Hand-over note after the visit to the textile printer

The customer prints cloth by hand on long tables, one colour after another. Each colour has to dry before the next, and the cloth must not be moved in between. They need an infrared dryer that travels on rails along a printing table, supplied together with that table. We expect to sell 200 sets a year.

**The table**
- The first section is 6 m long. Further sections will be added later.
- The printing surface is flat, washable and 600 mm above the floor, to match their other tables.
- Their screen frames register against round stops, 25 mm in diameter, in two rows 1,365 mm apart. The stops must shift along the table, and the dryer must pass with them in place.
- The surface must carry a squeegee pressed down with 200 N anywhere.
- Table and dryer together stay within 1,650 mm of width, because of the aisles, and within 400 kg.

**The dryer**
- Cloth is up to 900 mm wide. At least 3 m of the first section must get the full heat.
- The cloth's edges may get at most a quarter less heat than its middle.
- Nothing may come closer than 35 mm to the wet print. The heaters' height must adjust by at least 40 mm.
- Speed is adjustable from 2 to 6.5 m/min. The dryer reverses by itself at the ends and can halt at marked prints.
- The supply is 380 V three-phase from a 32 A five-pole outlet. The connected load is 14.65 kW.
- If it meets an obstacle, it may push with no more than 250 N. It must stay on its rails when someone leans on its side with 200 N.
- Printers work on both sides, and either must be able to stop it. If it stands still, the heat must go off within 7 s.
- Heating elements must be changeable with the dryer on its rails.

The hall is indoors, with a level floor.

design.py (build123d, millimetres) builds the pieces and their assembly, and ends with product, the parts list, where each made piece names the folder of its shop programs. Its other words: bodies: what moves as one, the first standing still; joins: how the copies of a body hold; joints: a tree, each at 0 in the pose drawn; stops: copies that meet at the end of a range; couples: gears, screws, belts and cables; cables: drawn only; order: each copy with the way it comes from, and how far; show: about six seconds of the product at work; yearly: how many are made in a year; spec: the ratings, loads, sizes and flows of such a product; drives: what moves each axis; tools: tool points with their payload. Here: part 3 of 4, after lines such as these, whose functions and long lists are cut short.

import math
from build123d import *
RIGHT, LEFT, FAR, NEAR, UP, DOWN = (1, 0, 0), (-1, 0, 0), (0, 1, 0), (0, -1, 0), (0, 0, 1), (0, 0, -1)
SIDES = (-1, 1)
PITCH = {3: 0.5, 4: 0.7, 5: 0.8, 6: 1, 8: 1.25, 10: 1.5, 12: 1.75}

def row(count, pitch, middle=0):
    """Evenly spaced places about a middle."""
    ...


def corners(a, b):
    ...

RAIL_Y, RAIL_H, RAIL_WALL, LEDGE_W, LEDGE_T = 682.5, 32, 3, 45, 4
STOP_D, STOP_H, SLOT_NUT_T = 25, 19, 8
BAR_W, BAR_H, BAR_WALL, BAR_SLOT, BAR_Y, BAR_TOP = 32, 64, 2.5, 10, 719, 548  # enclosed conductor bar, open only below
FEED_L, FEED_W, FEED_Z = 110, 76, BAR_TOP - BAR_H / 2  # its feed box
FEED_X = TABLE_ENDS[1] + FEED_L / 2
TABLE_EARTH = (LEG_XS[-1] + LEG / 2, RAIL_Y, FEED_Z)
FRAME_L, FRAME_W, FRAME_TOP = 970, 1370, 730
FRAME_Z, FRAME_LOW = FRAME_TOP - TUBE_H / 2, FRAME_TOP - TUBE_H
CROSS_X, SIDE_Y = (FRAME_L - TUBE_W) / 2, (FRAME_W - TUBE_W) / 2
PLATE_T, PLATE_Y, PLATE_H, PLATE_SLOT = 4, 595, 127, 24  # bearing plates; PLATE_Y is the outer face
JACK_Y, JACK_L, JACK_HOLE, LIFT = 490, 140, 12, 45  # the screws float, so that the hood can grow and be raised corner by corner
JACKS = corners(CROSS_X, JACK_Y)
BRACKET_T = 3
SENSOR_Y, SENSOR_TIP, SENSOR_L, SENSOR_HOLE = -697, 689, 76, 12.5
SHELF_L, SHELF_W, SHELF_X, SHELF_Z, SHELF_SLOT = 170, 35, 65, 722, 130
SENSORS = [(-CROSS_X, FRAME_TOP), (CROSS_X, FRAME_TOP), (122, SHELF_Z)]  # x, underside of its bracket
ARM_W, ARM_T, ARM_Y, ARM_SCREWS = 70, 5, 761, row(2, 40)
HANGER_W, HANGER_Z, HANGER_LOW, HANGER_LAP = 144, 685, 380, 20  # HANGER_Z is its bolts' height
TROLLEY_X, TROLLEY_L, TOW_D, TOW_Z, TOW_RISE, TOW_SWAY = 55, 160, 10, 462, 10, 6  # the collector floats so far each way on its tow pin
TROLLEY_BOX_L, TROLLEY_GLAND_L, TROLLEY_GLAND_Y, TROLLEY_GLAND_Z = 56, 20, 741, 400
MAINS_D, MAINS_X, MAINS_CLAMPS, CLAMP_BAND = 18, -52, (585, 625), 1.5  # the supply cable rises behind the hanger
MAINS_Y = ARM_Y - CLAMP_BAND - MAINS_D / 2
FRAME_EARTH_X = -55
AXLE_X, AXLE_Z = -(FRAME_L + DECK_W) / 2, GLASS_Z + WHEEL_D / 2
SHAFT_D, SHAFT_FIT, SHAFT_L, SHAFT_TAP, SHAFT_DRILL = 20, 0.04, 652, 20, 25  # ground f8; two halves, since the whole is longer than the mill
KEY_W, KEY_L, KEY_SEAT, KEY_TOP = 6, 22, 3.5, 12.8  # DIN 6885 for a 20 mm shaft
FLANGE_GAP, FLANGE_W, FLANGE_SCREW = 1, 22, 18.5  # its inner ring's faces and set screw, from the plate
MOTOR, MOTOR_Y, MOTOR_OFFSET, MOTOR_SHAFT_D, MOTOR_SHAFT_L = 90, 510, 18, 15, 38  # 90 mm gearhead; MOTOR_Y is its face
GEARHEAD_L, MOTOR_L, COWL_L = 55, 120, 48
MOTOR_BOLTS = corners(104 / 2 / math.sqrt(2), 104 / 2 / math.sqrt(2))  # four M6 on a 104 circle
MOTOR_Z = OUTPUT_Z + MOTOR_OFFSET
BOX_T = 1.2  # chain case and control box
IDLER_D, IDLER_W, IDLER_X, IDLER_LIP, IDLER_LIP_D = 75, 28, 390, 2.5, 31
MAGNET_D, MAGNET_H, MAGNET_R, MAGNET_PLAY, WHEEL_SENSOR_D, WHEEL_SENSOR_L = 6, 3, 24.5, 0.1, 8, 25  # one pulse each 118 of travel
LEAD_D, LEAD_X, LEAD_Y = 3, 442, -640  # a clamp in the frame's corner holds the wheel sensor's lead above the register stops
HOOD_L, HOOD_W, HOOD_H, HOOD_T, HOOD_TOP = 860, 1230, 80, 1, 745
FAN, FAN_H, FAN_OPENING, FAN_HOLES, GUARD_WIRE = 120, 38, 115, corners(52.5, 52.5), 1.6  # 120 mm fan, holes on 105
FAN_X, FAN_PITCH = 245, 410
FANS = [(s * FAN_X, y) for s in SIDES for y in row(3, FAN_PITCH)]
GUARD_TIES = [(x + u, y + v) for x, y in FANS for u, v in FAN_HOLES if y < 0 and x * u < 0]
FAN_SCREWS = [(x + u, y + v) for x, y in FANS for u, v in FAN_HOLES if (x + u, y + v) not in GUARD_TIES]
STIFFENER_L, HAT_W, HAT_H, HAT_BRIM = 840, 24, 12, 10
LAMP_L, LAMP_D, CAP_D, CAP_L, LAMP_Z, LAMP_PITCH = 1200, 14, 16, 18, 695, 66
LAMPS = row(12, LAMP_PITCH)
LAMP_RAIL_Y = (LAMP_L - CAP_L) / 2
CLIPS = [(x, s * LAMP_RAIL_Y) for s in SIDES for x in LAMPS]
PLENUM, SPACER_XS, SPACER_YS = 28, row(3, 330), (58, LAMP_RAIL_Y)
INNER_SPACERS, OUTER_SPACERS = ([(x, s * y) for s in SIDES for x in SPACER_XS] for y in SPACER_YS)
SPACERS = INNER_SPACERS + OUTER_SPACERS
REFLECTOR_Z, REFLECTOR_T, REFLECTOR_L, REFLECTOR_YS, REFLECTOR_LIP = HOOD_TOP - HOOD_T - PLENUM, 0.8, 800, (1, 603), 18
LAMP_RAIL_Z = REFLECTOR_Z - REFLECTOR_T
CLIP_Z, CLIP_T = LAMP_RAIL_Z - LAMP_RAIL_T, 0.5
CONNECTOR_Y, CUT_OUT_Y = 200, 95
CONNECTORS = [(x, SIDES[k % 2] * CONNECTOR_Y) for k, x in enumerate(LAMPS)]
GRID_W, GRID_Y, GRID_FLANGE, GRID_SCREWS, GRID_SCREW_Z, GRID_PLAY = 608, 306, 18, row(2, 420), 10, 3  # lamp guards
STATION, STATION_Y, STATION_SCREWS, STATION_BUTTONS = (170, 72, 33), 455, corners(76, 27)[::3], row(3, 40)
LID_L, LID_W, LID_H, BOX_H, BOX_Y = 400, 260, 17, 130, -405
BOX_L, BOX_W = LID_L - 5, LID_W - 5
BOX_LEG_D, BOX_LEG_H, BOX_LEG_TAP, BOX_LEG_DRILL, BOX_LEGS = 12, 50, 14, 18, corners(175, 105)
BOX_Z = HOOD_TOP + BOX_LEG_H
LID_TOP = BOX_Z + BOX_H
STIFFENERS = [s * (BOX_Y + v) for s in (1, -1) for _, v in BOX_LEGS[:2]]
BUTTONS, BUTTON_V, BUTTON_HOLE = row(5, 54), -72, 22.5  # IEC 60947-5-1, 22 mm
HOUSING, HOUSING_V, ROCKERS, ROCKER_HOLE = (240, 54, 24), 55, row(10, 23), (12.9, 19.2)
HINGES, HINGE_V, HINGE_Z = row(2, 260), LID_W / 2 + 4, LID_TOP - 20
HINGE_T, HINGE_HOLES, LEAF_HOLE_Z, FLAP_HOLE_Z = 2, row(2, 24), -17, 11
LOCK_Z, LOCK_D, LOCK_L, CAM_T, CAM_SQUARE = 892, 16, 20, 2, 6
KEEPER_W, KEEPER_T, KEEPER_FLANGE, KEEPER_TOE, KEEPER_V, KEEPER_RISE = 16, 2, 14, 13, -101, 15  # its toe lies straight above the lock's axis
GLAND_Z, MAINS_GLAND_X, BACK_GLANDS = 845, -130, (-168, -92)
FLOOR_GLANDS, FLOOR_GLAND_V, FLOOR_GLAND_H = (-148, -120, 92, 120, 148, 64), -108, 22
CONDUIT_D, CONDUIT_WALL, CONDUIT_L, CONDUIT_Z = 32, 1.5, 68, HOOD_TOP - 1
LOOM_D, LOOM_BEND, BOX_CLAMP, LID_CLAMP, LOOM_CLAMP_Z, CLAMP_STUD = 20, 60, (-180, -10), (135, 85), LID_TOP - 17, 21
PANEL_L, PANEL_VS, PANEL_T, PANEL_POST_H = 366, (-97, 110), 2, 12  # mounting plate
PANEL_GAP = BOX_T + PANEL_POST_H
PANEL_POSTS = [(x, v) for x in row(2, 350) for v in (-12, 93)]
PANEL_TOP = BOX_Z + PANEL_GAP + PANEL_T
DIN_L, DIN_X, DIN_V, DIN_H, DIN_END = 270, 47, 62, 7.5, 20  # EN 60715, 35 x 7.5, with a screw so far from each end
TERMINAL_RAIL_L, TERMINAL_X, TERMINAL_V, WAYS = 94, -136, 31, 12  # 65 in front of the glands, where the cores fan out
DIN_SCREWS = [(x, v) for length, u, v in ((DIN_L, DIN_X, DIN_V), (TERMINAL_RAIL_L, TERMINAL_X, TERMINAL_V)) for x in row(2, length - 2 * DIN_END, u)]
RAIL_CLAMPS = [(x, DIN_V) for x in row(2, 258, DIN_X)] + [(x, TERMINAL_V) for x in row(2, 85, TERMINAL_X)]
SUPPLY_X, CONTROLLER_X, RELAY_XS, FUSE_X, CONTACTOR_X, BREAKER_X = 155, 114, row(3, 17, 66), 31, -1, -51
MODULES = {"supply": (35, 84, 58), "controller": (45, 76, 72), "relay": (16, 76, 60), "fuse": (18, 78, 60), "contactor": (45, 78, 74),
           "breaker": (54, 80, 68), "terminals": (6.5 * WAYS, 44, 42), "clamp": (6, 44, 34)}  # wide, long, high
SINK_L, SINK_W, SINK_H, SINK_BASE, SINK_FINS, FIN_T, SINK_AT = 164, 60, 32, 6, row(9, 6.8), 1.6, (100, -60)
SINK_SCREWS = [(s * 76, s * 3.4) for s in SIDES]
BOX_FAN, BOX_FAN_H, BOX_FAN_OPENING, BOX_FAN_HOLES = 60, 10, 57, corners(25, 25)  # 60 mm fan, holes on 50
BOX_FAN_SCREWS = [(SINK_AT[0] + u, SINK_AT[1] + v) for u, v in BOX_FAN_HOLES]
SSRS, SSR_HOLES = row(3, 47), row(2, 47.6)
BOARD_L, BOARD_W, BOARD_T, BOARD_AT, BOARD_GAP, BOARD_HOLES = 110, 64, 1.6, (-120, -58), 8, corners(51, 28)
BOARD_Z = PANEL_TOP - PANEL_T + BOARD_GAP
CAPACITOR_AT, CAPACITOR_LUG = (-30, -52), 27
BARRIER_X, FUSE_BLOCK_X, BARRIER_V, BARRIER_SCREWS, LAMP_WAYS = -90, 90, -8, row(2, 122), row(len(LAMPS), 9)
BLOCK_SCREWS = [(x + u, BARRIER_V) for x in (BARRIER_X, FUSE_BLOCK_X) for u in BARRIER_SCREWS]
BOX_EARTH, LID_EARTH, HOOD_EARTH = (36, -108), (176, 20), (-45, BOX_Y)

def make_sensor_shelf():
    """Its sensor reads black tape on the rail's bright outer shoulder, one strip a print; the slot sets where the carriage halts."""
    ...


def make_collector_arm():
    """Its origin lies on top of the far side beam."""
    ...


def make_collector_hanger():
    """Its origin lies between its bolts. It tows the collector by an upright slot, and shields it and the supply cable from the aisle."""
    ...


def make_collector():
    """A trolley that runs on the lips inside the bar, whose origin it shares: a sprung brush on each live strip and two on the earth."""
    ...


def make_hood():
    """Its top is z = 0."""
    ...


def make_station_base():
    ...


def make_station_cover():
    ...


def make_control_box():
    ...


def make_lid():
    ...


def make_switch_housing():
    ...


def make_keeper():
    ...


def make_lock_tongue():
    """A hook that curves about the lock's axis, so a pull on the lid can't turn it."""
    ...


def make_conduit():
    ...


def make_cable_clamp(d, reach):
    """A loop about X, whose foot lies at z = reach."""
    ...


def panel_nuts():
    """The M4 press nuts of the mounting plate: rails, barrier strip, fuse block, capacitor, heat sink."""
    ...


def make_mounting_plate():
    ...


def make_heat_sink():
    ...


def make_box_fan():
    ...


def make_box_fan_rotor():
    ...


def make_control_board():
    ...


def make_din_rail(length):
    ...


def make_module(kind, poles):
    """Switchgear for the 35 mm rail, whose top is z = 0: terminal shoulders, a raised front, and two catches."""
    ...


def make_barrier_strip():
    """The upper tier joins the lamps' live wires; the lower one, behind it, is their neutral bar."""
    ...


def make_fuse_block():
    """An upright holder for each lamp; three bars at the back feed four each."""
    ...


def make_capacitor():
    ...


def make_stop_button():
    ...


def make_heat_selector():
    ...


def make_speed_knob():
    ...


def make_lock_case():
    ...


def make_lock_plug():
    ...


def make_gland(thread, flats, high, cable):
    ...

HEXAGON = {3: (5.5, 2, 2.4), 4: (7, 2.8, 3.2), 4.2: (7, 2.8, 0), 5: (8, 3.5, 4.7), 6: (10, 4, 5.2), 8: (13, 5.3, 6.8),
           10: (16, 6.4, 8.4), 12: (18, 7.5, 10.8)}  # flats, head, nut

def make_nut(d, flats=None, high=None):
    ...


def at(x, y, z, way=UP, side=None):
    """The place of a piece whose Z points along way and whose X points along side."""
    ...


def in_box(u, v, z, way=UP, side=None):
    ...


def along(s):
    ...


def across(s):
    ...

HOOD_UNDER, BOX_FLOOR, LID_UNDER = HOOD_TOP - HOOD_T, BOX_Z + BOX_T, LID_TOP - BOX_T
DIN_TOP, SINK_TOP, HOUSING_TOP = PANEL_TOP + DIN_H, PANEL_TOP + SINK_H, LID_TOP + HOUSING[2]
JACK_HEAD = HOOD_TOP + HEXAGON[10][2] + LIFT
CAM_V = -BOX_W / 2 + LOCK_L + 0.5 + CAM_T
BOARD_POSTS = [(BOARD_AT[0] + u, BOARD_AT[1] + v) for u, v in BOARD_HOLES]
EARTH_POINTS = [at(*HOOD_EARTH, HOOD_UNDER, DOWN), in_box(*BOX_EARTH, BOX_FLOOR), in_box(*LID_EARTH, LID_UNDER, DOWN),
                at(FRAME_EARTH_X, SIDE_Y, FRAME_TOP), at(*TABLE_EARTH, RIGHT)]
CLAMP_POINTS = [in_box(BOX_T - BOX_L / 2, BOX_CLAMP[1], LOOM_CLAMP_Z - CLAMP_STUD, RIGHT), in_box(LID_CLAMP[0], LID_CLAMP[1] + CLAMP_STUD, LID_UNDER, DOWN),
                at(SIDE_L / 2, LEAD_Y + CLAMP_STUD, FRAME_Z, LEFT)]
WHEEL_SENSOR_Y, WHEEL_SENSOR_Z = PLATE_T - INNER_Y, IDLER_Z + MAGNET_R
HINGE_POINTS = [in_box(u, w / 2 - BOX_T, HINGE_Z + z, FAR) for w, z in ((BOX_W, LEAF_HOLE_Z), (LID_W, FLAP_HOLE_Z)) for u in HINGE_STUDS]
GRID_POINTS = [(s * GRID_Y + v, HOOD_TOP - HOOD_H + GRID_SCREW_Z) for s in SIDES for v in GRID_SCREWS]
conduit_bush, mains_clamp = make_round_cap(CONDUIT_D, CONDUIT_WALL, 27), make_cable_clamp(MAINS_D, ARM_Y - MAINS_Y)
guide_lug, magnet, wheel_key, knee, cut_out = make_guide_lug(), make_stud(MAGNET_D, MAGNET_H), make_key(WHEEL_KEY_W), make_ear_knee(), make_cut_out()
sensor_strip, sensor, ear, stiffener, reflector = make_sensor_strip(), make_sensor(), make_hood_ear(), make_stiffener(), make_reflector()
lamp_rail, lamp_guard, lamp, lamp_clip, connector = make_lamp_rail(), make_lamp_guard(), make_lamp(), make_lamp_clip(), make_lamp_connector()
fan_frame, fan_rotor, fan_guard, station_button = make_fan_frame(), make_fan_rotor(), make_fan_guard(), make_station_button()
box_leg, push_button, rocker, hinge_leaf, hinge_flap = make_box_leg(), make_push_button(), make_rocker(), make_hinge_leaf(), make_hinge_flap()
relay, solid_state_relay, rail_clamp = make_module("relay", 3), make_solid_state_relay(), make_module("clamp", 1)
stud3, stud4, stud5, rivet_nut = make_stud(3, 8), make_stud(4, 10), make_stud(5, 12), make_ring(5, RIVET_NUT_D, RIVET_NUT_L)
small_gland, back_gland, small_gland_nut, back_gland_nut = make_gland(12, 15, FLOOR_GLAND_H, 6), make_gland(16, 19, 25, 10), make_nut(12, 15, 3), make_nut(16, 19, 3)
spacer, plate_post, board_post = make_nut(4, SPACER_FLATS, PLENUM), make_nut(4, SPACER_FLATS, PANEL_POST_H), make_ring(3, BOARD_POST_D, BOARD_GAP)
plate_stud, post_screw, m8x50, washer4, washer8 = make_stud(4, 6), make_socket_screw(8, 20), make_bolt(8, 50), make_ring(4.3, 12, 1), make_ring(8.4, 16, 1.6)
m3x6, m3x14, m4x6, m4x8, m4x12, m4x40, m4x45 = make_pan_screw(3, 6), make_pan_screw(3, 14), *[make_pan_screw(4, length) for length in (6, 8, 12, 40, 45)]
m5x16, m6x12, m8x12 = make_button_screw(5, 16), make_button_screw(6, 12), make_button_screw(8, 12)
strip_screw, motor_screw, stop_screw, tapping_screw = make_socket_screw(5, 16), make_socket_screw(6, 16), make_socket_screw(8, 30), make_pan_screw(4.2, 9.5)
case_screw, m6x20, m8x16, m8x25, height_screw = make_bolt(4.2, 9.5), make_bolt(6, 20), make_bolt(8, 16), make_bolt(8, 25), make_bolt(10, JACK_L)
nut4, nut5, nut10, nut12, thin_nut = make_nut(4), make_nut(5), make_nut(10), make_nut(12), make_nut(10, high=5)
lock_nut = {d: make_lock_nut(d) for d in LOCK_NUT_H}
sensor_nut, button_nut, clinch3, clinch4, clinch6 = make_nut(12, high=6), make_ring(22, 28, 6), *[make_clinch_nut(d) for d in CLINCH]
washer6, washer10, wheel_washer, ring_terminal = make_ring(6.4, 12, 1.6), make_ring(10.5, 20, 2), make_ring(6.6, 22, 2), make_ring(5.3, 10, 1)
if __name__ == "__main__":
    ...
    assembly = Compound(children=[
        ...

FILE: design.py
        at(SHELF_X, -FRAME_W / 2, SHELF_Z) * make_sensor_shelf(),  # Sensor shelf-1
        *[at(x, SENSOR_Y, SENSOR_TIP) * sensor for x, _ in SENSORS[:2]],  # Limit sensor
        at(SENSORS[2][0], SENSOR_Y, SENSOR_TIP) * sensor,  # Position sensor-1
        *[at(x, SENSOR_Y, z + BRACKET_T) * sensor_nut for x, z in SENSORS],  # Sensor nut
        *[at(x, SENSOR_Y, z, DOWN) * sensor_nut for x, z in SENSORS],  # Sensor nut
        at(0, SIDE_Y, FRAME_TOP) * make_collector_arm(),  # Collector arm-1
        at(0, ARM_Y + BRACKET_T, HANGER_Z, NEAR) * make_collector_hanger(),  # Collector hanger-1
        *[at(x, ARM_Y + BRACKET_T, HANGER_Z, FAR) * washer6 for x in ARM_SCREWS],  # Hanger washer
        *[at(x, ARM_Y + BRACKET_T + 1.6, HANGER_Z, FAR) * m6x20 for x in ARM_SCREWS],  # Hanger bolt
        *[at(x, ARM_Y - ARM_T, HANGER_Z, NEAR) * lock_nut[6] for x in ARM_SCREWS],  # Hanger nut
        *[at(MAINS_X, MAINS_Y, z, FAR, UP) * mains_clamp for z in MAINS_CLAMPS],  # Mains cable clamp
        *[at(MAINS_X + CLAMP_STUD, ARM_Y + BRACKET_T, z, FAR) * m5x16 for z in MAINS_CLAMPS],  # Mains clamp screw
        *[at(MAINS_X + CLAMP_STUD, ARM_Y - 2, z, NEAR) * lock_nut[5] for z in MAINS_CLAMPS],  # Mains clamp nut
        at(TROLLEY_X, BAR_Y, BAR_TOP) * make_collector(),  # Collector-1
        *[at(x, y, JACK_HEAD) * height_screw for x, y in JACKS],  # Height screw
        *[at(x, y, FRAME_TOP) * washer10 for x, y in JACKS],  # Thrust washer
        *[at(x, y, FRAME_TOP + z) * thin_nut for z in (7, 2) for x, y in JACKS],  # Jam nut
        *[at(x, y, FRAME_LOW - 0.2, DOWN) * lock_nut[10] for x, y in JACKS],  # Keep nut

        at(0, 0, HOOD_TOP) * make_hood(),  # Hood-1
        *[at(s * HOOD_L / 2, y, HOOD_TOP, UP, along(s)) * ear for s, y in corners(1, JACK_Y)],  # Hood ear
        *[at(x, y, HOOD_TOP) * nut10 for x, y in JACKS],  # Ear nut
        *[at(0, y, HOOD_UNDER) * stiffener for y in STIFFENERS],  # Stiffener
        *[at(s * (HOOD_L / 2 - HOOD_T), y, HOOD_UNDER - HAT_H, UP, along(-s)) * knee for s, y in corners(1, JACK_Y)],  # Ear knee
        *[at(x, y, HOOD_TOP, DOWN) * stud4 for x, y in SPACERS],  # Spacer stud
        *[at(x, y, HOOD_UNDER, DOWN) * spacer for x, y in SPACERS],  # Spacer
        *[at(0, 0, REFLECTOR_Z, UP, along(s)) * reflector for s in SIDES],  # Reflector
        *[at(0, s * LAMP_RAIL_Y, LAMP_RAIL_Z, DOWN, along(s)) * lamp_rail for s in SIDES],  # Lamp rail
        *[at(x, y, LAMP_RAIL_Z, DOWN) * washer4 for x, y in INNER_SPACERS],  # Reflector washer
        *[at(x, y, LAMP_RAIL_Z - 1, DOWN) * m4x12 for x, y in INNER_SPACERS],  # Spacer screw
        *[at(x, y, CLIP_Z, DOWN) * m4x12 for x, y in OUTER_SPACERS],  # Spacer screw
        *[at(x, y, LAMP_Z) * lamp_clip for x, y in CLIPS],  # Spring clip
        *[at(x, y, LAMP_RAIL_Z) * clinch4 for x, y in CLIPS],  # Clip nut
        *[at(x, y, CLIP_Z - CLIP_T, DOWN) * m4x6 for x, y in CLIPS],  # Clip screw
        *[at(x, 0, LAMP_Z, FAR) * lamp for x in LAMPS],  # Lamp
        *[at(x, y, REFLECTOR_Z) * connector for x, y in CONNECTORS],  # Ceramic connector
        *[at(x, y, LAMP_RAIL_Z, DOWN) * m3x6 for x, y in CONNECTORS],  # Connector screw
        *[at(0, s * CUT_OUT_Y, REFLECTOR_Z) * cut_out for s in SIDES],  # Thermal cut-out
        *[at(0, s * CUT_OUT_Y, LAMP_RAIL_Z, DOWN) * nut4 for s in SIDES],  # Cut-out nut
        *[at(GRID_PLAY / 2, s * GRID_Y, HOOD_TOP - HOOD_H) * lamp_guard for s in SIDES],  # Lamp guard
        *[at(-HOOD_L / 2, y, z, RIGHT) * stud4 for y, z in GRID_POINTS],  # Guard pin
        *[at(HOOD_L / 2, y, z, RIGHT) * tapping_screw for y, z in GRID_POINTS],  # Guard screw
        *[at(x, y, HOOD_TOP) * fan_frame for x, y in FANS],  # Fan
        *[at(x, y, HOOD_TOP) * fan_rotor for x, y in FANS],  # Fan rotor
        *[at(x, y, HOOD_TOP + FAN_H) * fan_guard for x, y in FANS],  # Finger guard
        *[at(x, y, HOOD_TOP + FAN_H + GUARD_WIRE) * m4x45 for x, y in FAN_SCREWS],  # Fan screw
        *[at(x, y, HOOD_UNDER, DOWN) * clinch4 for x, y in FAN_SCREWS],  # Fan nut
        *[at(x, y, HOOD_TOP + FAN_H + GUARD_WIRE) * m4x12 for x, y in GUARD_TIES],  # Tie screw
        *[at(x, y, HOOD_TOP + FAN_H - 4, DOWN) * lock_nut[4] for x, y in GUARD_TIES],  # Tie nut
        at(0, STATION_Y, HOOD_TOP) * make_station_base(),  # Station base-1
        at(0, STATION_Y, HOOD_TOP + STATION[2]) * make_station_cover(),  # Station cover-1
        *[at(x, STATION_Y, HOOD_TOP + 2 * STATION[2]) * station_button for x in STATION_BUTTONS],  # Station button
        *[at(x, STATION_Y + y, HOOD_TOP + 3) * m4x8 for x, y in STATION_SCREWS],  # Station screw
        *[at(x, STATION_Y + y, HOOD_UNDER, DOWN) * clinch4 for x, y in STATION_SCREWS],  # Station nut

        *[in_box(u, v, HOOD_TOP) * box_leg for u, v in BOX_LEGS],  # Box leg
        *[in_box(u, v, HOOD_UNDER - HOOD_T, DOWN) * m6x12 for u, v in BOX_LEGS],  # Leg screw
        *[in_box(u, v, BOX_FLOOR) * m6x12 for u, v in BOX_LEGS],  # Leg screw
        in_box(0, 0, BOX_Z) * make_control_box(),  # Control box-1
        in_box(0, 0, CONDUIT_Z) * make_conduit(),  # Conduit-1
        *[in_box(0, 0, z, way) * conduit_bush for z, way in ((CONDUIT_Z, DOWN), (CONDUIT_Z + CONDUIT_L, UP))],  # Conduit bush
        in_box(*BOX_CLAMP, LOOM_CLAMP_Z, LEFT) * make_cable_clamp(LOOM_D, BOX_L / 2 - BOX_T + BOX_CLAMP[0]),  # Box cable clamp-1
        in_box(*LID_CLAMP, LOOM_CLAMP_Z) * make_cable_clamp(LOOM_D, LID_UNDER - LOOM_CLAMP_Z),  # Lid cable clamp-1
        *[place * stud5 for place in CLAMP_POINTS],  # Clamp stud
        *[place * Pos(0, 0, 2) * lock_nut[5] for place in CLAMP_POINTS],  # Clamp nut
        in_box(0, 0, LID_TOP) * make_lid(),  # Lid-1
        in_box(0, HOUSING_V, HOUSING_TOP) * make_switch_housing(),  # Switch housing-1
        in_box(0, KEEPER_V, LID_UNDER) * make_keeper(),  # Keeper-1
        *[in_box(u, HINGE_V, HINGE_Z) * hinge_leaf for u in HINGES],  # Hinge leaf
        *[in_box(u, HINGE_V, HINGE_Z) * hinge_flap for u in HINGES],  # Hinge flap
        *[place * stud3 for place in HINGE_POINTS],  # Hinge stud

        *[place * Pos(0, 0, BOX_T + HINGE_T) * lock_nut[3] for place in HINGE_POINTS],  # Hinge nut
        in_box(0, -BOX_W / 2, LOCK_Z, NEAR) * make_lock_case(),  # Lock case-1
        in_box(0, -BOX_W / 2, LOCK_Z, NEAR) * make_lock_plug(),  # Lock plug-1
        in_box(0, BOX_T - BOX_W / 2, LOCK_Z, FAR) * back_gland_nut,  # Lock nut-1
        in_box(0, CAM_V, LOCK_Z, NEAR, UP) * make_lock_tongue(),  # Lock tongue-1
        in_box(0, CAM_V, LOCK_Z, FAR) * m4x8,  # Tongue screw-1
        in_box(BUTTONS[0], BUTTON_V, LID_TOP) * make_stop_button(),  # Emergency stop-1
        *[in_box(u, BUTTON_V, LID_TOP) * push_button for u in BUTTONS[1:3]],  # Push button
        in_box(BUTTONS[3], BUTTON_V, LID_TOP) * make_heat_selector(),  # Heat selector-1
        in_box(BUTTONS[4], BUTTON_V, LID_TOP) * make_speed_knob(),  # Speed knob-1
        *[in_box(u, BUTTON_V, LID_UNDER, DOWN) * button_nut for u in BUTTONS],  # Ring nut
        *[in_box(u, HOUSING_V, HOUSING_TOP, UP, FAR) * rocker for u in ROCKERS],  # Rocker switch
        *[in_box(u, FLOOR_GLAND_V, BOX_Z, DOWN) * small_gland for u in FLOOR_GLANDS],  # Floor gland
        *[in_box(u, FLOOR_GLAND_V, BOX_FLOOR) * small_gland_nut for u in FLOOR_GLANDS],  # Floor gland nut
        *[in_box(u, BOX_W / 2, GLAND_Z, FAR) * back_gland for u in BACK_GLANDS],  # Back gland
        *[in_box(u, BOX_W / 2 - BOX_T, GLAND_Z, NEAR) * back_gland_nut for u in BACK_GLANDS],  # Back gland nut
        in_box(MAINS_GLAND_X, BOX_W / 2, GLAND_Z, FAR) * make_gland(32, 36, 36, 18),  # Mains gland-1
        in_box(MAINS_GLAND_X, BOX_W / 2 - BOX_T, GLAND_Z, NEAR) * make_nut(32, 36, 5),  # Mains gland nut-1
        *[in_box(u, v, BOX_Z) * plate_stud for u, v in PANEL_POSTS],  # Plate stud
        *[in_box(u, v, BOX_FLOOR) * plate_post for u, v in PANEL_POSTS],  # Plate post
        in_box(0, 0, BOX_Z + PANEL_GAP) * make_mounting_plate(),  # Mounting plate-1
        *[in_box(u, v, PANEL_TOP) * m4x8 for u, v in PANEL_POSTS],  # Plate screw
        *[in_box(u, v, BOX_Z + PANEL_GAP, DOWN) * clinch4 for u, v in panel_nuts()],  # Panel nut
        in_box(DIN_X, DIN_V, PANEL_TOP) * make_din_rail(DIN_L),  # DIN rail-1
        in_box(TERMINAL_X, TERMINAL_V, PANEL_TOP) * make_din_rail(TERMINAL_RAIL_L),  # Terminal rail-1
        *[in_box(u, v, PANEL_TOP + 1) * m4x8 for u, v in DIN_SCREWS],  # Panel screw
        *[in_box(u, v, PANEL_TOP + 3) * m4x8 for u, v in BLOCK_SCREWS],  # Panel screw
        in_box(CAPACITOR_AT[0], CAPACITOR_AT[1] - CAPACITOR_LUG, PANEL_TOP + 3) * m4x8,  # Panel screw-9
        *[in_box(u, v, DIN_TOP) * rail_clamp for u, v in RAIL_CLAMPS],  # Rail end clamp
        in_box(TERMINAL_X, TERMINAL_V, DIN_TOP) * make_module("terminals", WAYS),  # Terminal block-1
        in_box(BREAKER_X, DIN_V, DIN_TOP) * make_module("breaker", 3),  # Breaker-1
        in_box(CONTACTOR_X, DIN_V, DIN_TOP) * make_module("contactor", 5),  # Contactor-1
        in_box(FUSE_X, DIN_V, DIN_TOP) * make_module("fuse", 1),  # Control breaker-1
        *[in_box(u, DIN_V, DIN_TOP) * relay for u in RELAY_XS],  # Relay
        in_box(CONTROLLER_X, DIN_V, DIN_TOP) * make_module("controller", 4),  # Speed controller-1
        in_box(SUPPLY_X, DIN_V, DIN_TOP) * make_module("supply", 2),  # Power supply-1
        in_box(BARRIER_X, BARRIER_V, PANEL_TOP) * make_barrier_strip(),  # Barrier strip-1
        in_box(FUSE_BLOCK_X, BARRIER_V, PANEL_TOP) * make_fuse_block(),  # Fuse block-1
        in_box(*CAPACITOR_AT, PANEL_TOP) * make_capacitor(),  # Run capacitor-1
        in_box(*SINK_AT, PANEL_TOP) * make_heat_sink(),  # Heat sink-1
        in_box(*SINK_AT, BOX_FLOOR) * make_box_fan(),  # Box fan-1
        in_box(*SINK_AT, BOX_FLOOR) * make_box_fan_rotor(),  # Box fan rotor-1
        *[in_box(u, v, BOX_FLOOR + BOX_FAN_H) * m3x14 for u, v in BOX_FAN_SCREWS],  # Box fan screw
        *[in_box(u, v, BOX_Z, DOWN) * clinch3 for u, v in BOX_FAN_SCREWS],  # Box fan nut
        *[in_box(SINK_AT[0] + u, SINK_AT[1] + v, SINK_TOP) * m4x40 for u, v in SINK_SCREWS],  # Sink screw
        *[in_box(SINK_AT[0] + u, SINK_AT[1], SINK_TOP) * solid_state_relay for u in SSRS],  # Solid-state relay
        *[in_box(SINK_AT[0] + u, SINK_AT[1] + v, SINK_TOP + 3) * m4x12 for u in SSRS for v in SSR_HOLES],  # Relay screw
        *[in_box(u, v, PANEL_TOP - PANEL_T) * board_post for u, v in BOARD_POSTS],  # Board post
        in_box(*BOARD_AT, BOARD_Z) * make_control_board(),  # Control board-1
        *[in_box(u, v, BOARD_Z + BOARD_T) * m3x6 for u, v in BOARD_POSTS],  # Board screw
        *[place * stud5 for place in (at(*HOOD_EARTH, HOOD_TOP, DOWN), in_box(*BOX_EARTH, BOX_Z))],  # Earth stud
        *[place * stud5 for place in EARTH_POINTS[2:]],  # Welded earth stud
        *[place * ring_terminal for place in EARTH_POINTS],  # Earth lug
        *[place * Pos(0, 0, 1) * nut5 for place in EARTH_POINTS],  # Earth nut
    ])


# ================================================================ wiring
def cable(d, finish, *stations):
    """A cable through corners (x, y, z), each rounded as widely as its legs allow. A body's name holds for the corners after it."""
    body, path = "hood", []
    for station in stations:
        if isinstance(station, str):
            body = station
        else:
            path.append((body, Vector(station)))
    legs = [b - a for (_, a), (_, b) in zip(path, path[1:])]
    turns = [0, *[math.tan(math.radians(a.get_angle(b)) / 2) for a, b in zip(legs, legs[1:])], 0]
    room = [0.96 * leg.length / max(a + b, 1e-6) for leg, a, b in zip(legs, turns, turns[1:])]
    through = [(*path[0], legs[0])]
    for k, (body, corner) in enumerate(path[1:-1]):
        reach = turns[k + 1] * min(room[k], room[k + 1], 25 * d if finish in (SHEATH, SILICONE) else 3.5 * d)
        through.append((body, corner - legs[k].normalized() * reach, legs[k]))
        if reach > 0.01:
            through.append((body, corner + legs[k + 1].normalized() * reach, legs[k + 1]))
    through.append((*path[-1], legs[-1]))
    return {"d": d, "finish": finish, "through": [[body, list(point), list(way.normalized())] for body, point, way in through]}


SHEATH, LIVE, NEUTRAL, EARTH, SIGNAL = "black rubber", "brown plastic", "blue plastic", "green plastic", "grey plastic"
CONTROL = "sheathed grey plastic"  # 24 V wire, double-insulated where it runs with mains wires
SILICONE, LAMP_LIVE = "black silicone", "brown silicone"  # 180 C: the fan leads, and 1 mm2 for each lamp in the lid's loom
BRAID, BRAID_EARTH = "white silicone", "green silicone"  # 180 C and glass-braided: all wires inside the hood
LYING = HOOD_TOP + 3
GLAND_Y, BACK_Y = BOX_Y + FLOOR_GLAND_V, BOX_Y + BOX_W / 2
STRIPPED_Y = BACK_Y - 14  # where the sheaths end inside the box
LOOM_Z = LID_TOP - 30
BOARD_PLUGS = {"buttons": (-36, -26), "left": (-18, -26), "right": (-6, -26), "position": (6, -26), "wheel": (18, -26), "station": (35, -26),
               "supply": (-38, 26), "cut-outs": (-26, 26), "coil": (-13, 26), "relays": (16, 26), "heat": (36, 26)}
PLUG_PITCH = 2.5  # JST XH
SOCKET_PITCH = {"supply": 3.96, "cut-outs": 5, "coil": 5.5}  # solder pins of JST VH, JST NV and Mini-Fit Jr.: no two-pole lead fits another's socket


def raised(point, z):
    return (point[0], point[1], z)


def jumper(d, finish, start, end, z=LOOM_Z):
    return cable(d, finish, start, raised(start, z), raised(end, z), end)


def terminal(kind, x, poles, pole, side, v=DIN_V):
    """A screw terminal of a rail module; side 1 is toward the back wall."""
    wide, long, high = MODULES[kind]
    return (row(poles, wide / poles, x)[pole], BOX_Y + v + side * (long / 2 - 5), DIN_TOP + high - 22)


def main_terminal(pole, side=-1):
    """Poles 0 and 1 are the motor's windings, 2 its fan, 3 and 4 the tachogenerator, 5 to 7 neutral, 8 to 11 earth."""
    return terminal("terminals", TERMINAL_X, WAYS, pole, side, TERMINAL_V)


def contactor_terminal(pole, side):
    """Poles 0 to 2 are the lamps' phases, 3 the motor's contact, 4 the coil."""
    return terminal("contactor", CONTACTOR_X, 5, pole, side)


def controller_terminal(pole, side):
    return terminal("controller", CONTROLLER_X, 4, pole, side)


def relay_terminal(k, pole, side):
    """Poles 0 and 1 are the contacts, pole 2 the coil."""
    return terminal("relay", RELAY_XS[k], 3, pole, side)


def ssr_terminal(k, u, v):
    return (SINK_AT[0] + SSRS[k] + 14 * u, BOX_Y + SINK_AT[1] + 22 * v, SINK_TOP + 20)


def barrier_terminal(lamp, side):
    return (BARRIER_X + LAMP_WAYS[lamp], BOX_Y + BARRIER_V - 5 + 5 * side, PANEL_TOP + 24)


def fuse_terminal(lamp, side):
    return (FUSE_BLOCK_X + LAMP_WAYS[lamp], BOX_Y + BARRIER_V + 12 * side, PANEL_TOP + 12)


def core(d, finish, gland, offset, turn, z, end):
    """One core of an incoming cable: forward from the sheath's end by turn, up to z and over to its terminal."""
    x, low = gland + offset[0], GLAND_Z + offset[1]
    return cable(d, finish, (x, STRIPPED_Y, low), (x, STRIPPED_Y - turn, low), (x, STRIPPED_Y - turn, z), raised(end, z), end)


def ring(count, radius):
    return [(radius * math.cos(2 * math.pi * k / count), radius * math.sin(2 * math.pi * k / count)) for k in range(count)]


def board_plug(name, pin=0):
    u, v = BOARD_PLUGS[name]
    return (BOARD_AT[0] + u + pin, BOX_Y + BOARD_AT[1] + v, BOARD_Z + BOARD_T)


def rocker_tab(k, side):
    return (ROCKERS[k], BOX_Y + HOUSING_V + 3.5 * side, HOUSING_TOP - 17.1)


def to_lid(lane, d, finish, start, end):
    """One wire of the lid's loom, which is held only at its two clamps."""
    spread, turn = 1.45 * math.sqrt(lane + 0.5), 2.4 * lane
    aside, z = spread * math.cos(turn), LOOM_CLAMP_Z + spread * math.sin(turn)
    x, y, after, under = BOX_CLAMP[0] + aside, BOX_Y + LID_CLAMP[1] - aside, LID_CLAMP[0] + 30 - aside, min(z, end[2] - 12)
    if end[1] < BOX_Y:
        onward = [(after, BOX_Y - 10, z), (end[0], BOX_Y - 10, z), (end[0], end[1] + 22, under)]
    else:
        onward = [(after, BOX_Y + HOUSING_V - 8 + aside, z)] if end[0] < LID_CLAMP[0] else []
    wire = cable(d, finish, start, raised(start, z), (x, BOX_Y + BOX_CLAMP[1] - 45, z), (x, BOX_Y + BOX_CLAMP[1], z), (x, y - LOOM_BEND, z))
    wire["through"] += cable(d, finish, "lid", (x + LOOM_BEND, y, z), (LID_CLAMP[0], y, z), (after, y, z), *onward, raised(end, under), end)["through"]
    return wire


def through_floor(gland, z):
    """From the hood up through a floor gland to height z in the box."""
    return [(FLOOR_GLANDS[gland], GLAND_Y, level) for level in (LYING, BOX_Z - FLOOR_GLAND_H, BOX_Z + 8, z)]


def to_board(gland, plug, z):
    """From the hood through a floor gland to a plug on the board."""
    inside = [(-60, GLAND_Y, z)] if FLOOR_GLANDS[gland] > 0 else []
    return [*through_floor(gland, z), *inside, raised(board_plug(plug), z), board_plug(plug)]


def sensor_cable(sensor, rise, way, gland, plug, z):
    tail = (SENSORS[sensor][0], SENSOR_Y, SENSOR_TIP + SENSOR_L)
    return cable(3.5, SHEATH, "carriage", tail, raised(tail, tail[2] + rise), "hood", *way, *to_board(gland, plug, z))


def fan_cables(side):
    """One three-core lead from the fan relay to the nearest fan of a row, and on from fan to fan."""
    x, z, gland, end = side * (FAN_X - 40), HOOD_TOP + 24, 2 + side, relay_terminal(2, (side + 1) // 2, -1)
    top = (FLOOR_GLANDS[gland] + side * 12, BOX_Y + BUTTON_V, 880)
    feed = cable(5, SILICONE, (side * (FAN_X - 59.5), -FAN_PITCH, LYING + 8), (FLOOR_GLANDS[gland], -FAN_PITCH, LYING), *through_floor(gland, 880),
                 top, (top[0], BOX_Y - 10, 885), raised(end, 890), end)
    return [feed] + [cable(6, SILICONE, (x, y + 44, z), (x, y + 90, z), (x - side * 12, y + FAN_PITCH / 2, z - 4), (x, y + FAN_PITCH - 90, z), (x, y + FAN_PITCH - 44, z))
                     for y in (-FAN_PITCH, 0)]


def box_fan_wire(pole, colour):
    x, y, z, end = SINK_AT[0] - 22 - 2 * pole, BOX_Y + PANEL_VS[0] - 6, BOX_FLOOR + 5, terminal("supply", SUPPLY_X, 2, pole, -1)
    return cable(1.5, colour, (x, BOX_Y + SINK_AT[1] - BOX_FAN / 2, z), (x, y, z), (x, y, 882), raised(end, 882), end)


def conduit_lane(k):
    """Twelve lamp cables lie in a ring inside the conduit, the left six on its left."""
    turn = math.radians(105 + 30 * k)
    return (10.5 * math.cos(turn), BOX_Y + 10.5 * math.sin(turn))


def lamp_cables(k):
    """Both leads of a lamp round the reflector's edges to its ceramic connector, and a twin wire from there through the conduit."""
    x, y = CONNECTORS[k]
    z, lane, end, away, edge = REFLECTOR_Z + 6, conduit_lane(k), barrier_terminal(k, 1), x + math.copysign(7, x), LAMP_L / 2 + 9
    return [*[cable(2.5, BRAID, (x, s * LAMP_L / 2, LAMP_Z), (x, s * edge, LAMP_Z), (x, s * edge, z), (x, y + s * 10, z)) for s in SIDES],
            cable(4.5, BRAID, (away, y - 10, z), (away, lane[1], z + 2), (*lane, z + 2), (*lane, 856), raised(end, 856), end)]


def cut_out_cables():
    """From the board through both cut-outs and back."""
    z, ends = REFLECTOR_Z + 12.5, [board_plug("cut-outs", pin) for pin in row(2, SOCKET_PITCH["cut-outs"])]
    starts = [[(-12, CUT_OUT_Y - 3, z), (-22, -CUT_OUT_Y, z)], [(-12, -CUT_OUT_Y - 3, z)]]
    return [cable(2.5, BRAID, (12, 3 - CUT_OUT_Y, z), (12, CUT_OUT_Y - 3, z)),
            *[cable(2.5, BRAID, *start, (s * 3, BOX_Y + 2, z), (s * 3, BOX_Y + 2, 880), raised(end, 880), end) for s, start, end in zip(SIDES, starts, ends)]]


ROCKER_OF_LAMP = (0, 1, 2, 3, 4, 4, 5, 6, 7, 8, 9, 9)
MOTOR_LEAD = (AXLE_X + 20, MOTOR_Y - GEARHEAD_L - 62, MOTOR_Z + 47)
STATION_Z = HOOD_TOP + STATION[2] + 15
CONTROLS = [[(u + 4 * s, BOX_Y + BUTTON_V, LID_TOP - 36) for s in SIDES] for u in BUTTONS]
BUTTON_PINS = ((4, 5), (0, 3), (1, 3), (2, 3))  # mushroom, forward, reverse, heat selector
LID_WIRES = [
    (3.5, EARTH, main_terminal(10), (LID_EARTH[0] - 6.5, BOX_Y + LID_EARTH[1], LID_UNDER - 1)),
    *[(2.5, LAMP_LIVE, fuse_terminal(k, -1), rocker_tab(rocker, 1)) for k, rocker in enumerate(ROCKER_OF_LAMP)],
    *[(2.5, LAMP_LIVE, barrier_terminal(k, -1), rocker_tab(rocker, -1)) for k, rocker in enumerate(ROCKER_OF_LAMP)],
    *[(2.4, CONTROL, board_plug("buttons", row(6, PLUG_PITCH)[pin]), end) for pins, ends in zip(BUTTON_PINS, CONTROLS) for pin, end in zip(pins, ends)],
    *[(2.4, CONTROL, controller_terminal(2 + k, -1), end) for k, end in enumerate(CONTROLS[4])],
]
MAINS_CORES = [*[(LIVE, 22, 890, terminal("breaker", BREAKER_X, 3, k, -1)) for k in range(3)],
               (NEUTRAL, 30, 878, main_terminal(6, 1)), (EARTH, 30, 878, main_terminal(9, 1))]
MOTOR_CORES = [(LIVE, 0), (LIVE, 1), (LIVE, 2), (SIGNAL, 3), (SIGNAL, 4), (NEUTRAL, 5), (EARTH, 8)]

CABLES = [
    # supply, 5 x 6 mm2: the phases go straight to the breaker
    cable(MAINS_D, SHEATH, "carriage", (TROLLEY_X - TROLLEY_BOX_L / 2 - TROLLEY_GLAND_L, TROLLEY_GLAND_Y, TROLLEY_GLAND_Z),
          (MAINS_X, TROLLEY_GLAND_Y, TROLLEY_GLAND_Z), (MAINS_X, MAINS_Y, 500), (MAINS_X, MAINS_Y, MAINS_CLAMPS[1] + 7), (MAINS_X, MAINS_Y, 670),
          (-150, 705, 760), "hood", (-160, 560, 764), (-160, 400, 790), (-140, 150, 760), (MAINS_GLAND_X, BACK_Y + 130, GLAND_Z),
          (MAINS_GLAND_X, BACK_Y + 36, GLAND_Z), (MAINS_GLAND_X, STRIPPED_Y, GLAND_Z)),
    *[core(5, finish, MAINS_GLAND_X, offset, *way) for offset, (finish, *way) in zip(ring(5, 4.5), MAINS_CORES)],
    # motor: two windings, cooling fan, tachogenerator, neutral and earth
    cable(10, SHEATH, "carriage", (MOTOR_LEAD[0] - 3, *MOTOR_LEAD[1:]), (-400, MOTOR_LEAD[1], 872), "hood", (-170, 330, 830), (-150, 230, 790), (-160, 60, 760),
          (BACK_GLANDS[0], BACK_Y + 110, GLAND_Z), (BACK_GLANDS[0], STRIPPED_Y, GLAND_Z)),
    *[core(2.2, finish, BACK_GLANDS[0], offset, 30, 868, main_terminal(pole, 1)) for offset, (finish, pole) in zip(ring(7, 2.6), MOTOR_CORES)],
    # far button station: its five cores end in a plug on the board
    cable(10, SHEATH, (-STATION[0] / 2 - 16, STATION_Y, STATION_Z), (-140, STATION_Y, STATION_Z + 4), (-110, 190, 756), (BACK_GLANDS[1], BACK_Y + 110, GLAND_Z),
          (BACK_GLANDS[1], STRIPPED_Y, GLAND_Z)),
    *[core(2.4, CONTROL, BACK_GLANDS[1], offset, 30, 870, board_plug("station", pin)) for offset, pin in zip(ring(5, 2.2), row(5, PLUG_PITCH))],
    sensor_cable(0, 16, [(-420, -620, 756), (-300, -575, LYING)], 0, "left", 845),
    sensor_cable(1, 42, [(400, -650, 772), (230, -575, LYING)], 4, "right", 850),
    sensor_cable(2, 20, [(130, -620, 756), (140, -560, LYING)], 2, "position", 842),
    cable(LEAD_D, SHEATH, "carriage", (IDLER_X, WHEEL_SENSOR_Y - WHEEL_SENSOR_L, WHEEL_SENSOR_Z), (IDLER_X, -686, WHEEL_SENSOR_Z), (LEAD_X, -686, 670),
          (LEAD_X, LEAD_Y, 670), "hood", (LEAD_X, LEAD_Y, 776), (390, -649, 768), (230, -579, LYING), (110, -550, LYING), *to_board(5, "wheel", 836)),
    *fan_cables(-1), *fan_cables(1),
    *[lead for k in range(len(LAMPS)) for lead in lamp_cables(k)],
    # three phases in 6 mm2: breaker, contactor, solid-state relays, fuse block; and the lamps' neutral
    *[jumper(5, LIVE, terminal("breaker", BREAKER_X, 3, k, 1), contactor_terminal(k, 1), 886 + 4 * k) for k in range(3)],
    *[jumper(5, LIVE, contactor_terminal(k, -1), ssr_terminal(k, -1, 1), 886 + 4 * k) for k in range(3)],
    *[jumper(5, LIVE, ssr_terminal(k, 1, 1), fuse_terminal(4 * k + 3, 1), 880) for k in range(3)],
    jumper(5, NEUTRAL, main_terminal(6), (BARRIER_X + LAMP_WAYS[5], BOX_Y + BARRIER_V + 11, PANEL_TOP + 12), 874),
    # 220 V control circuit, all behind the control breaker: 24 V supply, fan relay, speed controller, reversing relays, capacitor
    jumper(5, LIVE, terminal("breaker", BREAKER_X, 3, 2, 1), terminal("fuse", FUSE_X, 1, 0, 1), 881),
    *[jumper(2, LIVE, terminal("fuse", FUSE_X, 1, 0, -1), end) for end in (terminal("supply", SUPPLY_X, 2, 0, 1), relay_terminal(2, 0, 1), contactor_terminal(3, 1))],
    *[jumper(2, NEUTRAL, main_terminal(7, 1), end) for end in (terminal("supply", SUPPLY_X, 2, 1, 1), controller_terminal(3, 1), relay_terminal(2, 1, 1))],
    *[jumper(2, LIVE, contactor_terminal(3, -1), end) for end in (controller_terminal(2, 1), main_terminal(2))],
    *[jumper(2, LIVE, controller_terminal(k, 1), relay_terminal(k, 0, 1), 885 + 4 * k) for k in range(2)],
    *[jumper(2, LIVE, relay_terminal(k, 0, -1), main_terminal(k)) for k in range(2)],
    *[jumper(2, LIVE, main_terminal(k), (CAPACITOR_AT[0] + 12 * k - 6, BOX_Y + CAPACITOR_AT[1] + 12, PANEL_TOP + 36), 866) for k in range(2)],
    *[jumper(2, SIGNAL, main_terminal(3 + k), controller_terminal(k, -1)) for k in range(2)],
    # 24 V: box fan, board, relay coils, heat signal, buttons
    *[box_fan_wire(k, colour) for k, colour in enumerate(("red plastic", "black plastic"))],
    *[jumper(2, colour, terminal("supply", SUPPLY_X, 2, k, -1), board_plug("supply", row(2, SOCKET_PITCH["supply"])[k]))
      for k, colour in enumerate(("red plastic", "black plastic"))],
    *[jumper(3, SIGNAL, board_plug("relays"), relay_terminal(k, 2, 1)) for k in range(3)],
    jumper(3, SIGNAL, board_plug("heat"), ssr_terminal(0, -1, -1), 875),
    *[jumper(3, SIGNAL, ssr_terminal(k, -1, -1), ssr_terminal(k + 1, -1, -1), 875) for k in range(2)],
    *[to_lid(lane, *wire) for lane, wire in enumerate(LID_WIRES)],
    # stop loop, from plug to plug on the board: 24 V, mushroom, far stop button, both cut-outs, contactor coil, the board's two switches, 0 V
    *cut_out_cables(),
    *[jumper(2.4, CONTROL, board_plug("coil", pin), contactor_terminal(4, s)) for pin, s in zip(row(2, SOCKET_PITCH["coil"]), SIDES)],
    # earth: table, hood, box, frame
    cable(3.5, EARTH, "table", (FEED_X, BAR_Y, FEED_Z), (FEED_X, RAIL_Y + 6, FEED_Z), (TABLE_EARTH[0] + 1, RAIL_Y + 6, FEED_Z)),
    cable(3.5, BRAID_EARTH, (HOOD_EARTH[0] + 5, BOX_Y, HOOD_UNDER - 2), (-24, BOX_Y - 2, 727), (0, BOX_Y - 2, 727), (0, BOX_Y - 2, 868),
          raised(main_terminal(11), 868), main_terminal(11)),
    jumper(3.5, EARTH, (BOX_EARTH[0] - 6.5, BOX_Y + BOX_EARTH[1], BOX_FLOOR + 1), main_terminal(9), 870),
    cable(3.5, EARTH, "carriage", (FRAME_EARTH_X, SIDE_Y + 5, FRAME_TOP + 2), (FRAME_EARTH_X, 715, FRAME_TOP + 4), (0, 745, 650), (TROLLEY_X, ARM_Y - 4, 560),
          (TROLLEY_X, ARM_Y - 12, BAR_TOP - BAR_H - 4)),
]


# ================================================================ product
def copies(name, count, first=1):
    return [f"{name}-{k}" for k in range(first, first + count)]


def made(folder, material, finish):
    return {"folder": folder, "material": material, "finish": finish}


def bought(name, finish, material, grams, *threads, **more):
    return {"bought": name, "finish": finish, "material": material, "grams": grams, "threads": list(threads), **more}


def thread(male, d, start, end, pitch=None):
    return {"male": male, "d": d, "pitch": pitch or PITCH[d], "from": start, "to": end}


def axial(male, d, z0, z1, pitch=None):
    return thread(male, d, (0, 0, z0), (0, 0, z1), pitch)


def joined(how, these, those):
    """Each of these to its share of those."""
    return [[this, those[k * len(those) // len(these)], how] for k, this in enumerate(these)]


def put(names, way=None, travel=60):
    return {"put": [names] if isinstance(names, str) else names, **({"from": way, "travel": travel} if way else {})}


def both_sides(name, each=1, travel=60, inward=False):
    """The near copies from the near side, then the far ones from the far side."""
    return [put(copies(name, each, 1 + k * each), across(-s if inward else s), travel) for k, s in enumerate(SIDES)]


def group(name, *steps):
    return {"group": name, "steps": list(steps)}


S235, DC01, STAINLESS, TURNING = "mild steel S235", "steel DC01", "stainless steel 430", "free-cutting steel 11SMnPb30"
PAINT, ZINC, RED = "#d5d9c8 paint", "zinc steel", "#b5342c plastic"
GEAR_MOTOR = "reversible gear motor 220 V 90 W with tachogenerator and 1:75 gearhead, 90 mm frame"
FAN_UNIT = "axial fan 120 x 120 x 38 with external-rotor motor 220 V 20 W, all metal"
BOX_FAN_UNIT = "axial fan 60 x 60 x 10 with brushless motor 24 V 2 W"
STATION_UNIT = "three-button station 24 V: forward, stop, reverse"
FLANGE_UNIT = "KFL004 self-aligning flange bearing, bore 20"
GUIDE_UNIT = "track roller ball bearing LR203-X-2RS, cylindrical, 17 x 47 x 12"
LIMITER_UNIT = "friction torque limiter, set to 12.5 N m, bore 15, with hardened sprocket 06B-1, 18 teeth"
HINGE_UNIT, LOCK_UNIT = "screw-on torque hinge 40 mm, 1.5 N m, opens 100 degrees", "quarter-turn cam lock 16 mm with detent and key"

PIECES = {
    "Table beam": made("table_beam", S235, PAINT),
    "Feed beam": made("feed_beam", S235, PAINT),
    "Bearer": made("bearer", S235, PAINT),
    "End bearer": made("end_bearer", S235, PAINT),
    "Under bearer": made("under_bearer", S235, PAINT),
    "Leg": made("leg", S235, PAINT),
    "Cross tie": made("cross_tie", S235, PAINT),
    "Long tie": made("long_tie", S235, PAINT),
    "Foot plate": made("foot_plate", S235, PAINT),
    "Rail": made("rail", "aluminium 6063-T6", "aluminium"),
    "Bedding strip": made("bedding_strip", "rubber EPDM", "black rubber"),
    "Register stop": made("register_stop", TURNING, ZINC),
    "Sensor flag": made("sensor_flag", S235, ZINC),
    "End stop": made("end_stop", S235, PAINT),
    "Side beam": made("side_beam", S235, PAINT),
    "Cross member": made("cross_member", S235, PAINT),
    "Drive deck": made("drive_deck", DC01, PAINT),
    "Bearing plate": made("bearing_plate", S235, PAINT),
    "Idler bracket": {**made("idler_bracket", S235, PAINT), "threads": [thread(False, WHEEL_SENSOR_D, (0, MAGNET_R, 0), (0, MAGNET_R, PLATE_T), 1)]},
    "Guide lug": made("guide_lug", S235, PAINT),
    "Guide post": made("guide_post", S235, ZINC),
    "Sensor shelf": made("sensor_shelf", S235, PAINT),
    "Stub axle": made("stub_axle", "steel C45", "blackened steel"),
    "Idler hub": made("idler_hub", "aluminium 6061-T6", "aluminium"),
    "Idler tyre": made("idler_tyre", "TPU", RED),
    "Drive hub": made("drive_hub", "aluminium 6061-T6", "black paint"),
    "Drive tyre": made("drive_tyre", "TPU", RED),
    "Half shaft": made("half_shaft", "steel C45", "blackened steel"),
    "Shaft coupling": made("shaft_coupling", TURNING, "blackened steel"),
    "Motor bracket": made("motor_bracket", S235, PAINT),
    "Chain case": made("chain_case", DC01, PAINT),
    "Chain pan": made("chain_pan", DC01, PAINT),
    "Sensor strip": made("sensor_strip", S235, ZINC),
    "Collector arm": made("collector_arm", S235, PAINT),
    "Collector hanger": made("collector_hanger", S235, PAINT),
    "Hood": made("hood", STAINLESS, "stainless steel"),
    "Hood ear": made("hood_ear", STAINLESS, "stainless steel"),
    "Ear knee": made("ear_knee", STAINLESS, "stainless steel"),
    "Stiffener": made("stiffener", STAINLESS, "stainless steel"),
    "Reflector": made("reflector", "aluminium 1050-H14", "polished aluminium"),
    "Lamp rail": made("lamp_rail", "aluminium 6063-T6", "aluminium"),
    "Lamp guard": made("lamp_guard", STAINLESS, "stainless steel"),
    "Box leg": made("box_leg", TURNING, ZINC),
    "Control box": made("control_box", DC01, PAINT),
    "Conduit": made("conduit", S235, PAINT),
    "Lid": made("lid", DC01, PAINT),
    "Switch housing": made("switch_housing", DC01, PAINT),
    "Keeper": made("keeper", DC01, PAINT),
    "Lock tongue": made("lock_tongue", S235, ZINC),
    "Mounting plate": made("mounting_plate", "galvanised steel DX51D", ZINC),
    "Heat sink": made("heat_sink", "aluminium 6063-T6", "aluminium"),
    "Control board": made("control_board", "FR4", "green plastic"),

    "Long pane": bought("toughened glass 2448 x 1236 x 10, pale green backing", "#d6ecdf paint", "glass", 75600),
    "Short pane": bought("toughened glass 1098 x 1236 x 10, pale green backing", "#d6ecdf paint", "glass", 33900),
    "End pane": bought("toughened glass 1478 x 1236 x 10, pale green backing", "#d6ecdf paint", "glass", 45700),
    "Levelling foot": bought("levelling foot 60, M12", ZINC, "steel", 170, axial(True, 12, 24, 90)),
    "Slot nut": bought("T-slot nut M8, slot 8", ZINC, "steel", 16, axial(False, 8, 0, -SLOT_NUT_T)),
    "Buffer": bought("rubber buffer 30 x 25 with M8 stud", "black rubber", "rubber NR", 35, axial(True, 8, 0, -10)),
    "Conductor bar": bought("enclosed conductor bar, 5 poles, 380 V 50 A, IP23, with 32 A mains inlet", "#3b7a4a plastic", "PVC", 8100),
    "Collector": bought("current collector trolley, 5 poles, 380 V 40 A, with two earth brushes and tow pin", "black plastic", "PA6-GF30 V0", 420),
    "Bar cap": bought("push-on end cap for enclosed conductor bar", "black plastic", "LDPE", 15),
    "Bar hanger": bought("sliding hanger for enclosed conductor bar", ZINC, "steel", 45),
    "Mains cable clamp": bought("rubber-lined cable clamp DIN 3016, 18", ZINC, "steel", 9),
    "Tube cap": bought("ribbed tube insert 50 x 30", "dark grey plastic", "LDPE", 7),
    "Beam cap": bought("ribbed tube insert 35 x 35", "dark grey plastic", "LDPE", 5),
    "Bearer cap": bought("ribbed tube insert 30 x 30", "dark grey plastic", "LDPE", 4),
    "Round cap": bought("ribbed tube insert 16", "dark grey plastic", "LDPE", 1),
    "Conduit bush": bought("ceramic grommet for 32 mm conduit", "white paint", "ceramic", 3),
    "Box cable clamp": bought("screw-on stand-off cable clamp 20", "white plastic", "PA6", 3),
    "Lid cable clamp": bought("screw-on cable clamp 20", "white plastic", "PA6", 2),
    "Sensor cable clamp": bought("screw-on stand-off cable clamp 3", "white plastic", "PA6", 2),
    "Guide inner ring": bought(GUIDE_UNIT, "steel", "bearing steel 100Cr6", 22),
    "Guide outer ring": bought(GUIDE_UNIT, "steel", "bearing steel 100Cr6", 88),
    "Idler inner ring": {"bought": "BEARING 6202"},
    "Idler outer ring": {"bought": "BEARING 6202"},
    "Post circlip": bought("circlip DIN 471 17 x 1", "blackened steel", "spring steel", 1, flexible=True),
    "Axle circlip": bought("circlip DIN 471 15 x 1", "blackened steel", "spring steel", 1, flexible=True),
    "Hub circlip": bought("circlip DIN 472 35 x 1.5", "blackened steel", "spring steel", 4, flexible=True),
    "Flange bearing": bought(FLANGE_UNIT, "grey paint", "zinc", 190),
    "Flange inner ring": bought(FLANGE_UNIT, "steel", "bearing steel 100Cr6", 55, thread(False, 5, (14, 0, FLANGE_SCREW), (SHAFT_D / 2, 0, FLANGE_SCREW))),
    "Shaft key": bought("parallel key DIN 6885 A 6 x 6 x 22", "steel", "steel C45", 6),
    "Output key": bought("parallel key DIN 6885 A 5 x 5 x 22", "steel", "steel C45", 4),
    "Wheel key": bought("parallel key DIN 6885 A 5 x 5 x 22", "steel", "steel C45", 4),
    "Wheel washer": bought("washer ISO 7094 6", ZINC, "steel", 5),
    "End sleeve": bought("steel spacer sleeve 8.4 x 12 x 28", ZINC, "steel", 13),
    "Reflector washer": bought("washer ISO 7093 4", ZINC, "steel", 1),
    "Spacer": bought("hexagon spacer M4 x 28, tapped through", ZINC, "steel", 7, axial(False, 4, 0, PLENUM)),
    "Plate post": bought("hexagon spacer M4 x 12, tapped through", ZINC, "steel", 3, axial(False, 4, 0, PANEL_POST_H)),
    "Axle sprocket": bought("sprocket 06B-1, 18 teeth, hardened, bore 20", "blackened steel", "steel C45", 230, thread(False, 5, (21, 0, 10), (KEY_TOP, 0, 10))),
    "Torque limiter": bought(LIMITER_UNIT, "blackened steel", "steel C45", 330, thread(False, 5, (21, 0, 10), (9.8, 0, 10))),
    "Motor sprocket": bought(LIMITER_UNIT, "blackened steel", "steel C45", 65),
    "Chain": bought("roller chain 06B-1, 46 links with connecting link", "steel", "steel", 180),
    "Gearhead": bought(GEAR_MOTOR, "black paint", "aluminium A380", 1400, *[thread(False, 6, (x, y, 0), (x, y, -16)) for x, y in MOTOR_BOLTS]),
    "Motor": bought(GEAR_MOTOR, "#8d9296 paint", "aluminium A380", 3000),
    "Motor cowl": bought(GEAR_MOTOR, "black paint", "steel", 400),
    "Output shaft": bought(GEAR_MOTOR, "steel", "steel", 100),
    "Limit sensor": bought("photoelectric sensor M12 with background suppression, 24 V, NPN, 45 mm", "#24463a paint", "brass", 45, axial(True, 12, 6, 58, 1)),
    "Wheel sensor": bought("Hall sensor M8, 24 V, NPN", "chrome", "brass", 7, axial(True, WHEEL_SENSOR_D, 0, WHEEL_SENSOR_L - 3, 1)),
    "Position sensor": bought("diffuse photoelectric sensor M12, 24 V, NPN, 100 mm", "#24463a paint", "brass", 45, axial(True, 12, 6, 58, 1)),
    "Ear nut": bought("stainless weld nut M10", "stainless steel", "stainless steel 304", 10, axial(False, 10, 0, HEXAGON[10][2])),
    "Spring clip": bought("stainless spring clip for 16 mm caps", "stainless steel", "stainless spring steel 301", 3, flexible=True),
    "Lamp": bought("carbon-filament quartz infrared lamp 220 V 1200 W, 1200 mm, ceramic caps with sunk plug terminals", "#f0c9a0 paint", "glass", 170),

    "Ceramic connector": bought("ceramic terminal block, 2 poles, 16 A", "white paint", "ceramic", 18, axial(False, 3, 0, 8)),
    "Thermal cut-out": bought("bimetal thermal cut-out 120 C, manual reset, M4 stud", "steel", "ceramic", 8, axial(True, 4, 0, -6)),
    "Fan": bought(FAN_UNIT, "black paint", "aluminium A380", 420),
    "Fan rotor": bought(FAN_UNIT, "black paint", "steel", 130),
    "Box fan": bought(BOX_FAN_UNIT, "black plastic", "PBT-GF30 V0", 18),
    "Box fan rotor": bought(BOX_FAN_UNIT, "black plastic", "PBT-GF30 V0", 10),
    "Finger guard": bought("wire finger guard 120", "chrome", "steel", 35),
    "Station base": bought(STATION_UNIT, "black plastic", "PC", 110),
    "Station cover": bought(STATION_UNIT, "#e8821e plastic", "PC", 90),
    "Station button": bought(STATION_UNIT, "#8b958c plastic", "PC", 40),
    "Hinge leaf": bought(HINGE_UNIT, ZINC, S235, 22),
    "Hinge flap": bought(HINGE_UNIT, ZINC, S235, 14),
    "Lock case": bought(LOCK_UNIT, "chrome", "zinc", 20, axial(True, LOCK_D, 0, -LOCK_L, 1)),
    "Lock plug": bought(LOCK_UNIT, "chrome", "zinc", 22, axial(False, 4, -LOCK_L - 2.3, 7.5 - LOCK_L)),
    "Lock nut": bought("panel nut M16 x 1", ZINC, "steel", 3, axial(False, LOCK_D, 0, 3, 1)),
    "Emergency stop": bought("emergency stop button 22 mm, 40 mm mushroom, 24 V", "#c8282a plastic", "PC", 55, axial(True, 22, 0, -12, 1)),
    "Push button": bought("push button 22 mm, 24 V", "#8b958c plastic", "PC", 40, axial(True, 22, 0, -12, 1)),
    "Heat selector": bought("five-step selector switch 22 mm with resistor ladder", "chrome", "zinc", 40, axial(True, 22, 0, -12, 1)),
    "Speed knob": bought("potentiometer 22 mm, 20 k, with knob", "black plastic", "PC", 35, axial(True, 22, 0, -12, 1)),
    "Ring nut": bought("knurled ring nut M22 x 1", "black plastic", "PA6", 2, axial(False, 22, 0, 6, 1)),
    "Rocker switch": bought("snap-in rocker switch 21 x 15, 2 poles, 250 V 10 A", "black plastic", "PA6 V0", 5),
    "Floor gland": {"bought": "GLAND M12"},
    "Back gland": {"bought": "GLAND M16"},
    "Mains gland": bought("cable gland M32 x 1.5", "grey plastic", "PA6", 35, axial(True, 32, 0, -8, 1.5)),
    "Floor gland nut": bought("gland lock nut M12 x 1.5", "grey plastic", "PA6", 1, axial(False, 12, 0, 3, 1.5)),
    "Back gland nut": bought("gland lock nut M16 x 1.5", "grey plastic", "PA6", 1, axial(False, 16, 0, 3, 1.5)),
    "Mains gland nut": bought("gland lock nut M32 x 1.5", "grey plastic", "PA6", 3, axial(False, 32, 0, 5, 1.5)),
    "DIN rail": bought("top-hat rail EN 60715 35 x 7.5 x 270", ZINC, "steel", 92),
    "Terminal rail": bought("top-hat rail EN 60715 35 x 7.5 x 94", ZINC, "steel", 32),
    "Rail end clamp": bought("snap-on end clamp for 35 mm rail", "grey plastic", "PA6 V0", 6),
    "Terminal block": bought("rail terminal block, 12 ways, 400 V 41 A, neutral and earth ways bridged", "grey plastic", "PA6 V0", 150),
    "Breaker": bought("circuit breaker, 3 poles, 400 V C32", "white plastic", "PA6 V0", 330),
    "Contactor": bought("contactor, 3 poles, 400 V 32 A, with one 10 A auxiliary contact, coil 24 V 5.4 W", "dark grey plastic", "PA6 V0", 420),
    "Control breaker": bought("circuit breaker, 1 pole, 230 V C4", "white plastic", "PA6 V0", 110),
    "Relay": bought("relay in rail socket, 2 poles, 250 V 8 A, coil 24 V", "#3a62a8 plastic", "PA6 V0", 65),
    "Speed controller": bought("speed controller 220 V with tachogenerator input and 2 A fuse", "dark grey plastic", "PC-ABS V0", 180),
    "Power supply": bought("rail power supply 220 V to 24 V 1.5 A", "grey plastic", "PC-ABS V0", 120),
    "Barrier strip": bought("two-tier barrier terminal strip, 12 ways, 400 V 25 A, with 40 A neutral bar", "black plastic", "PA6 V0", 130),
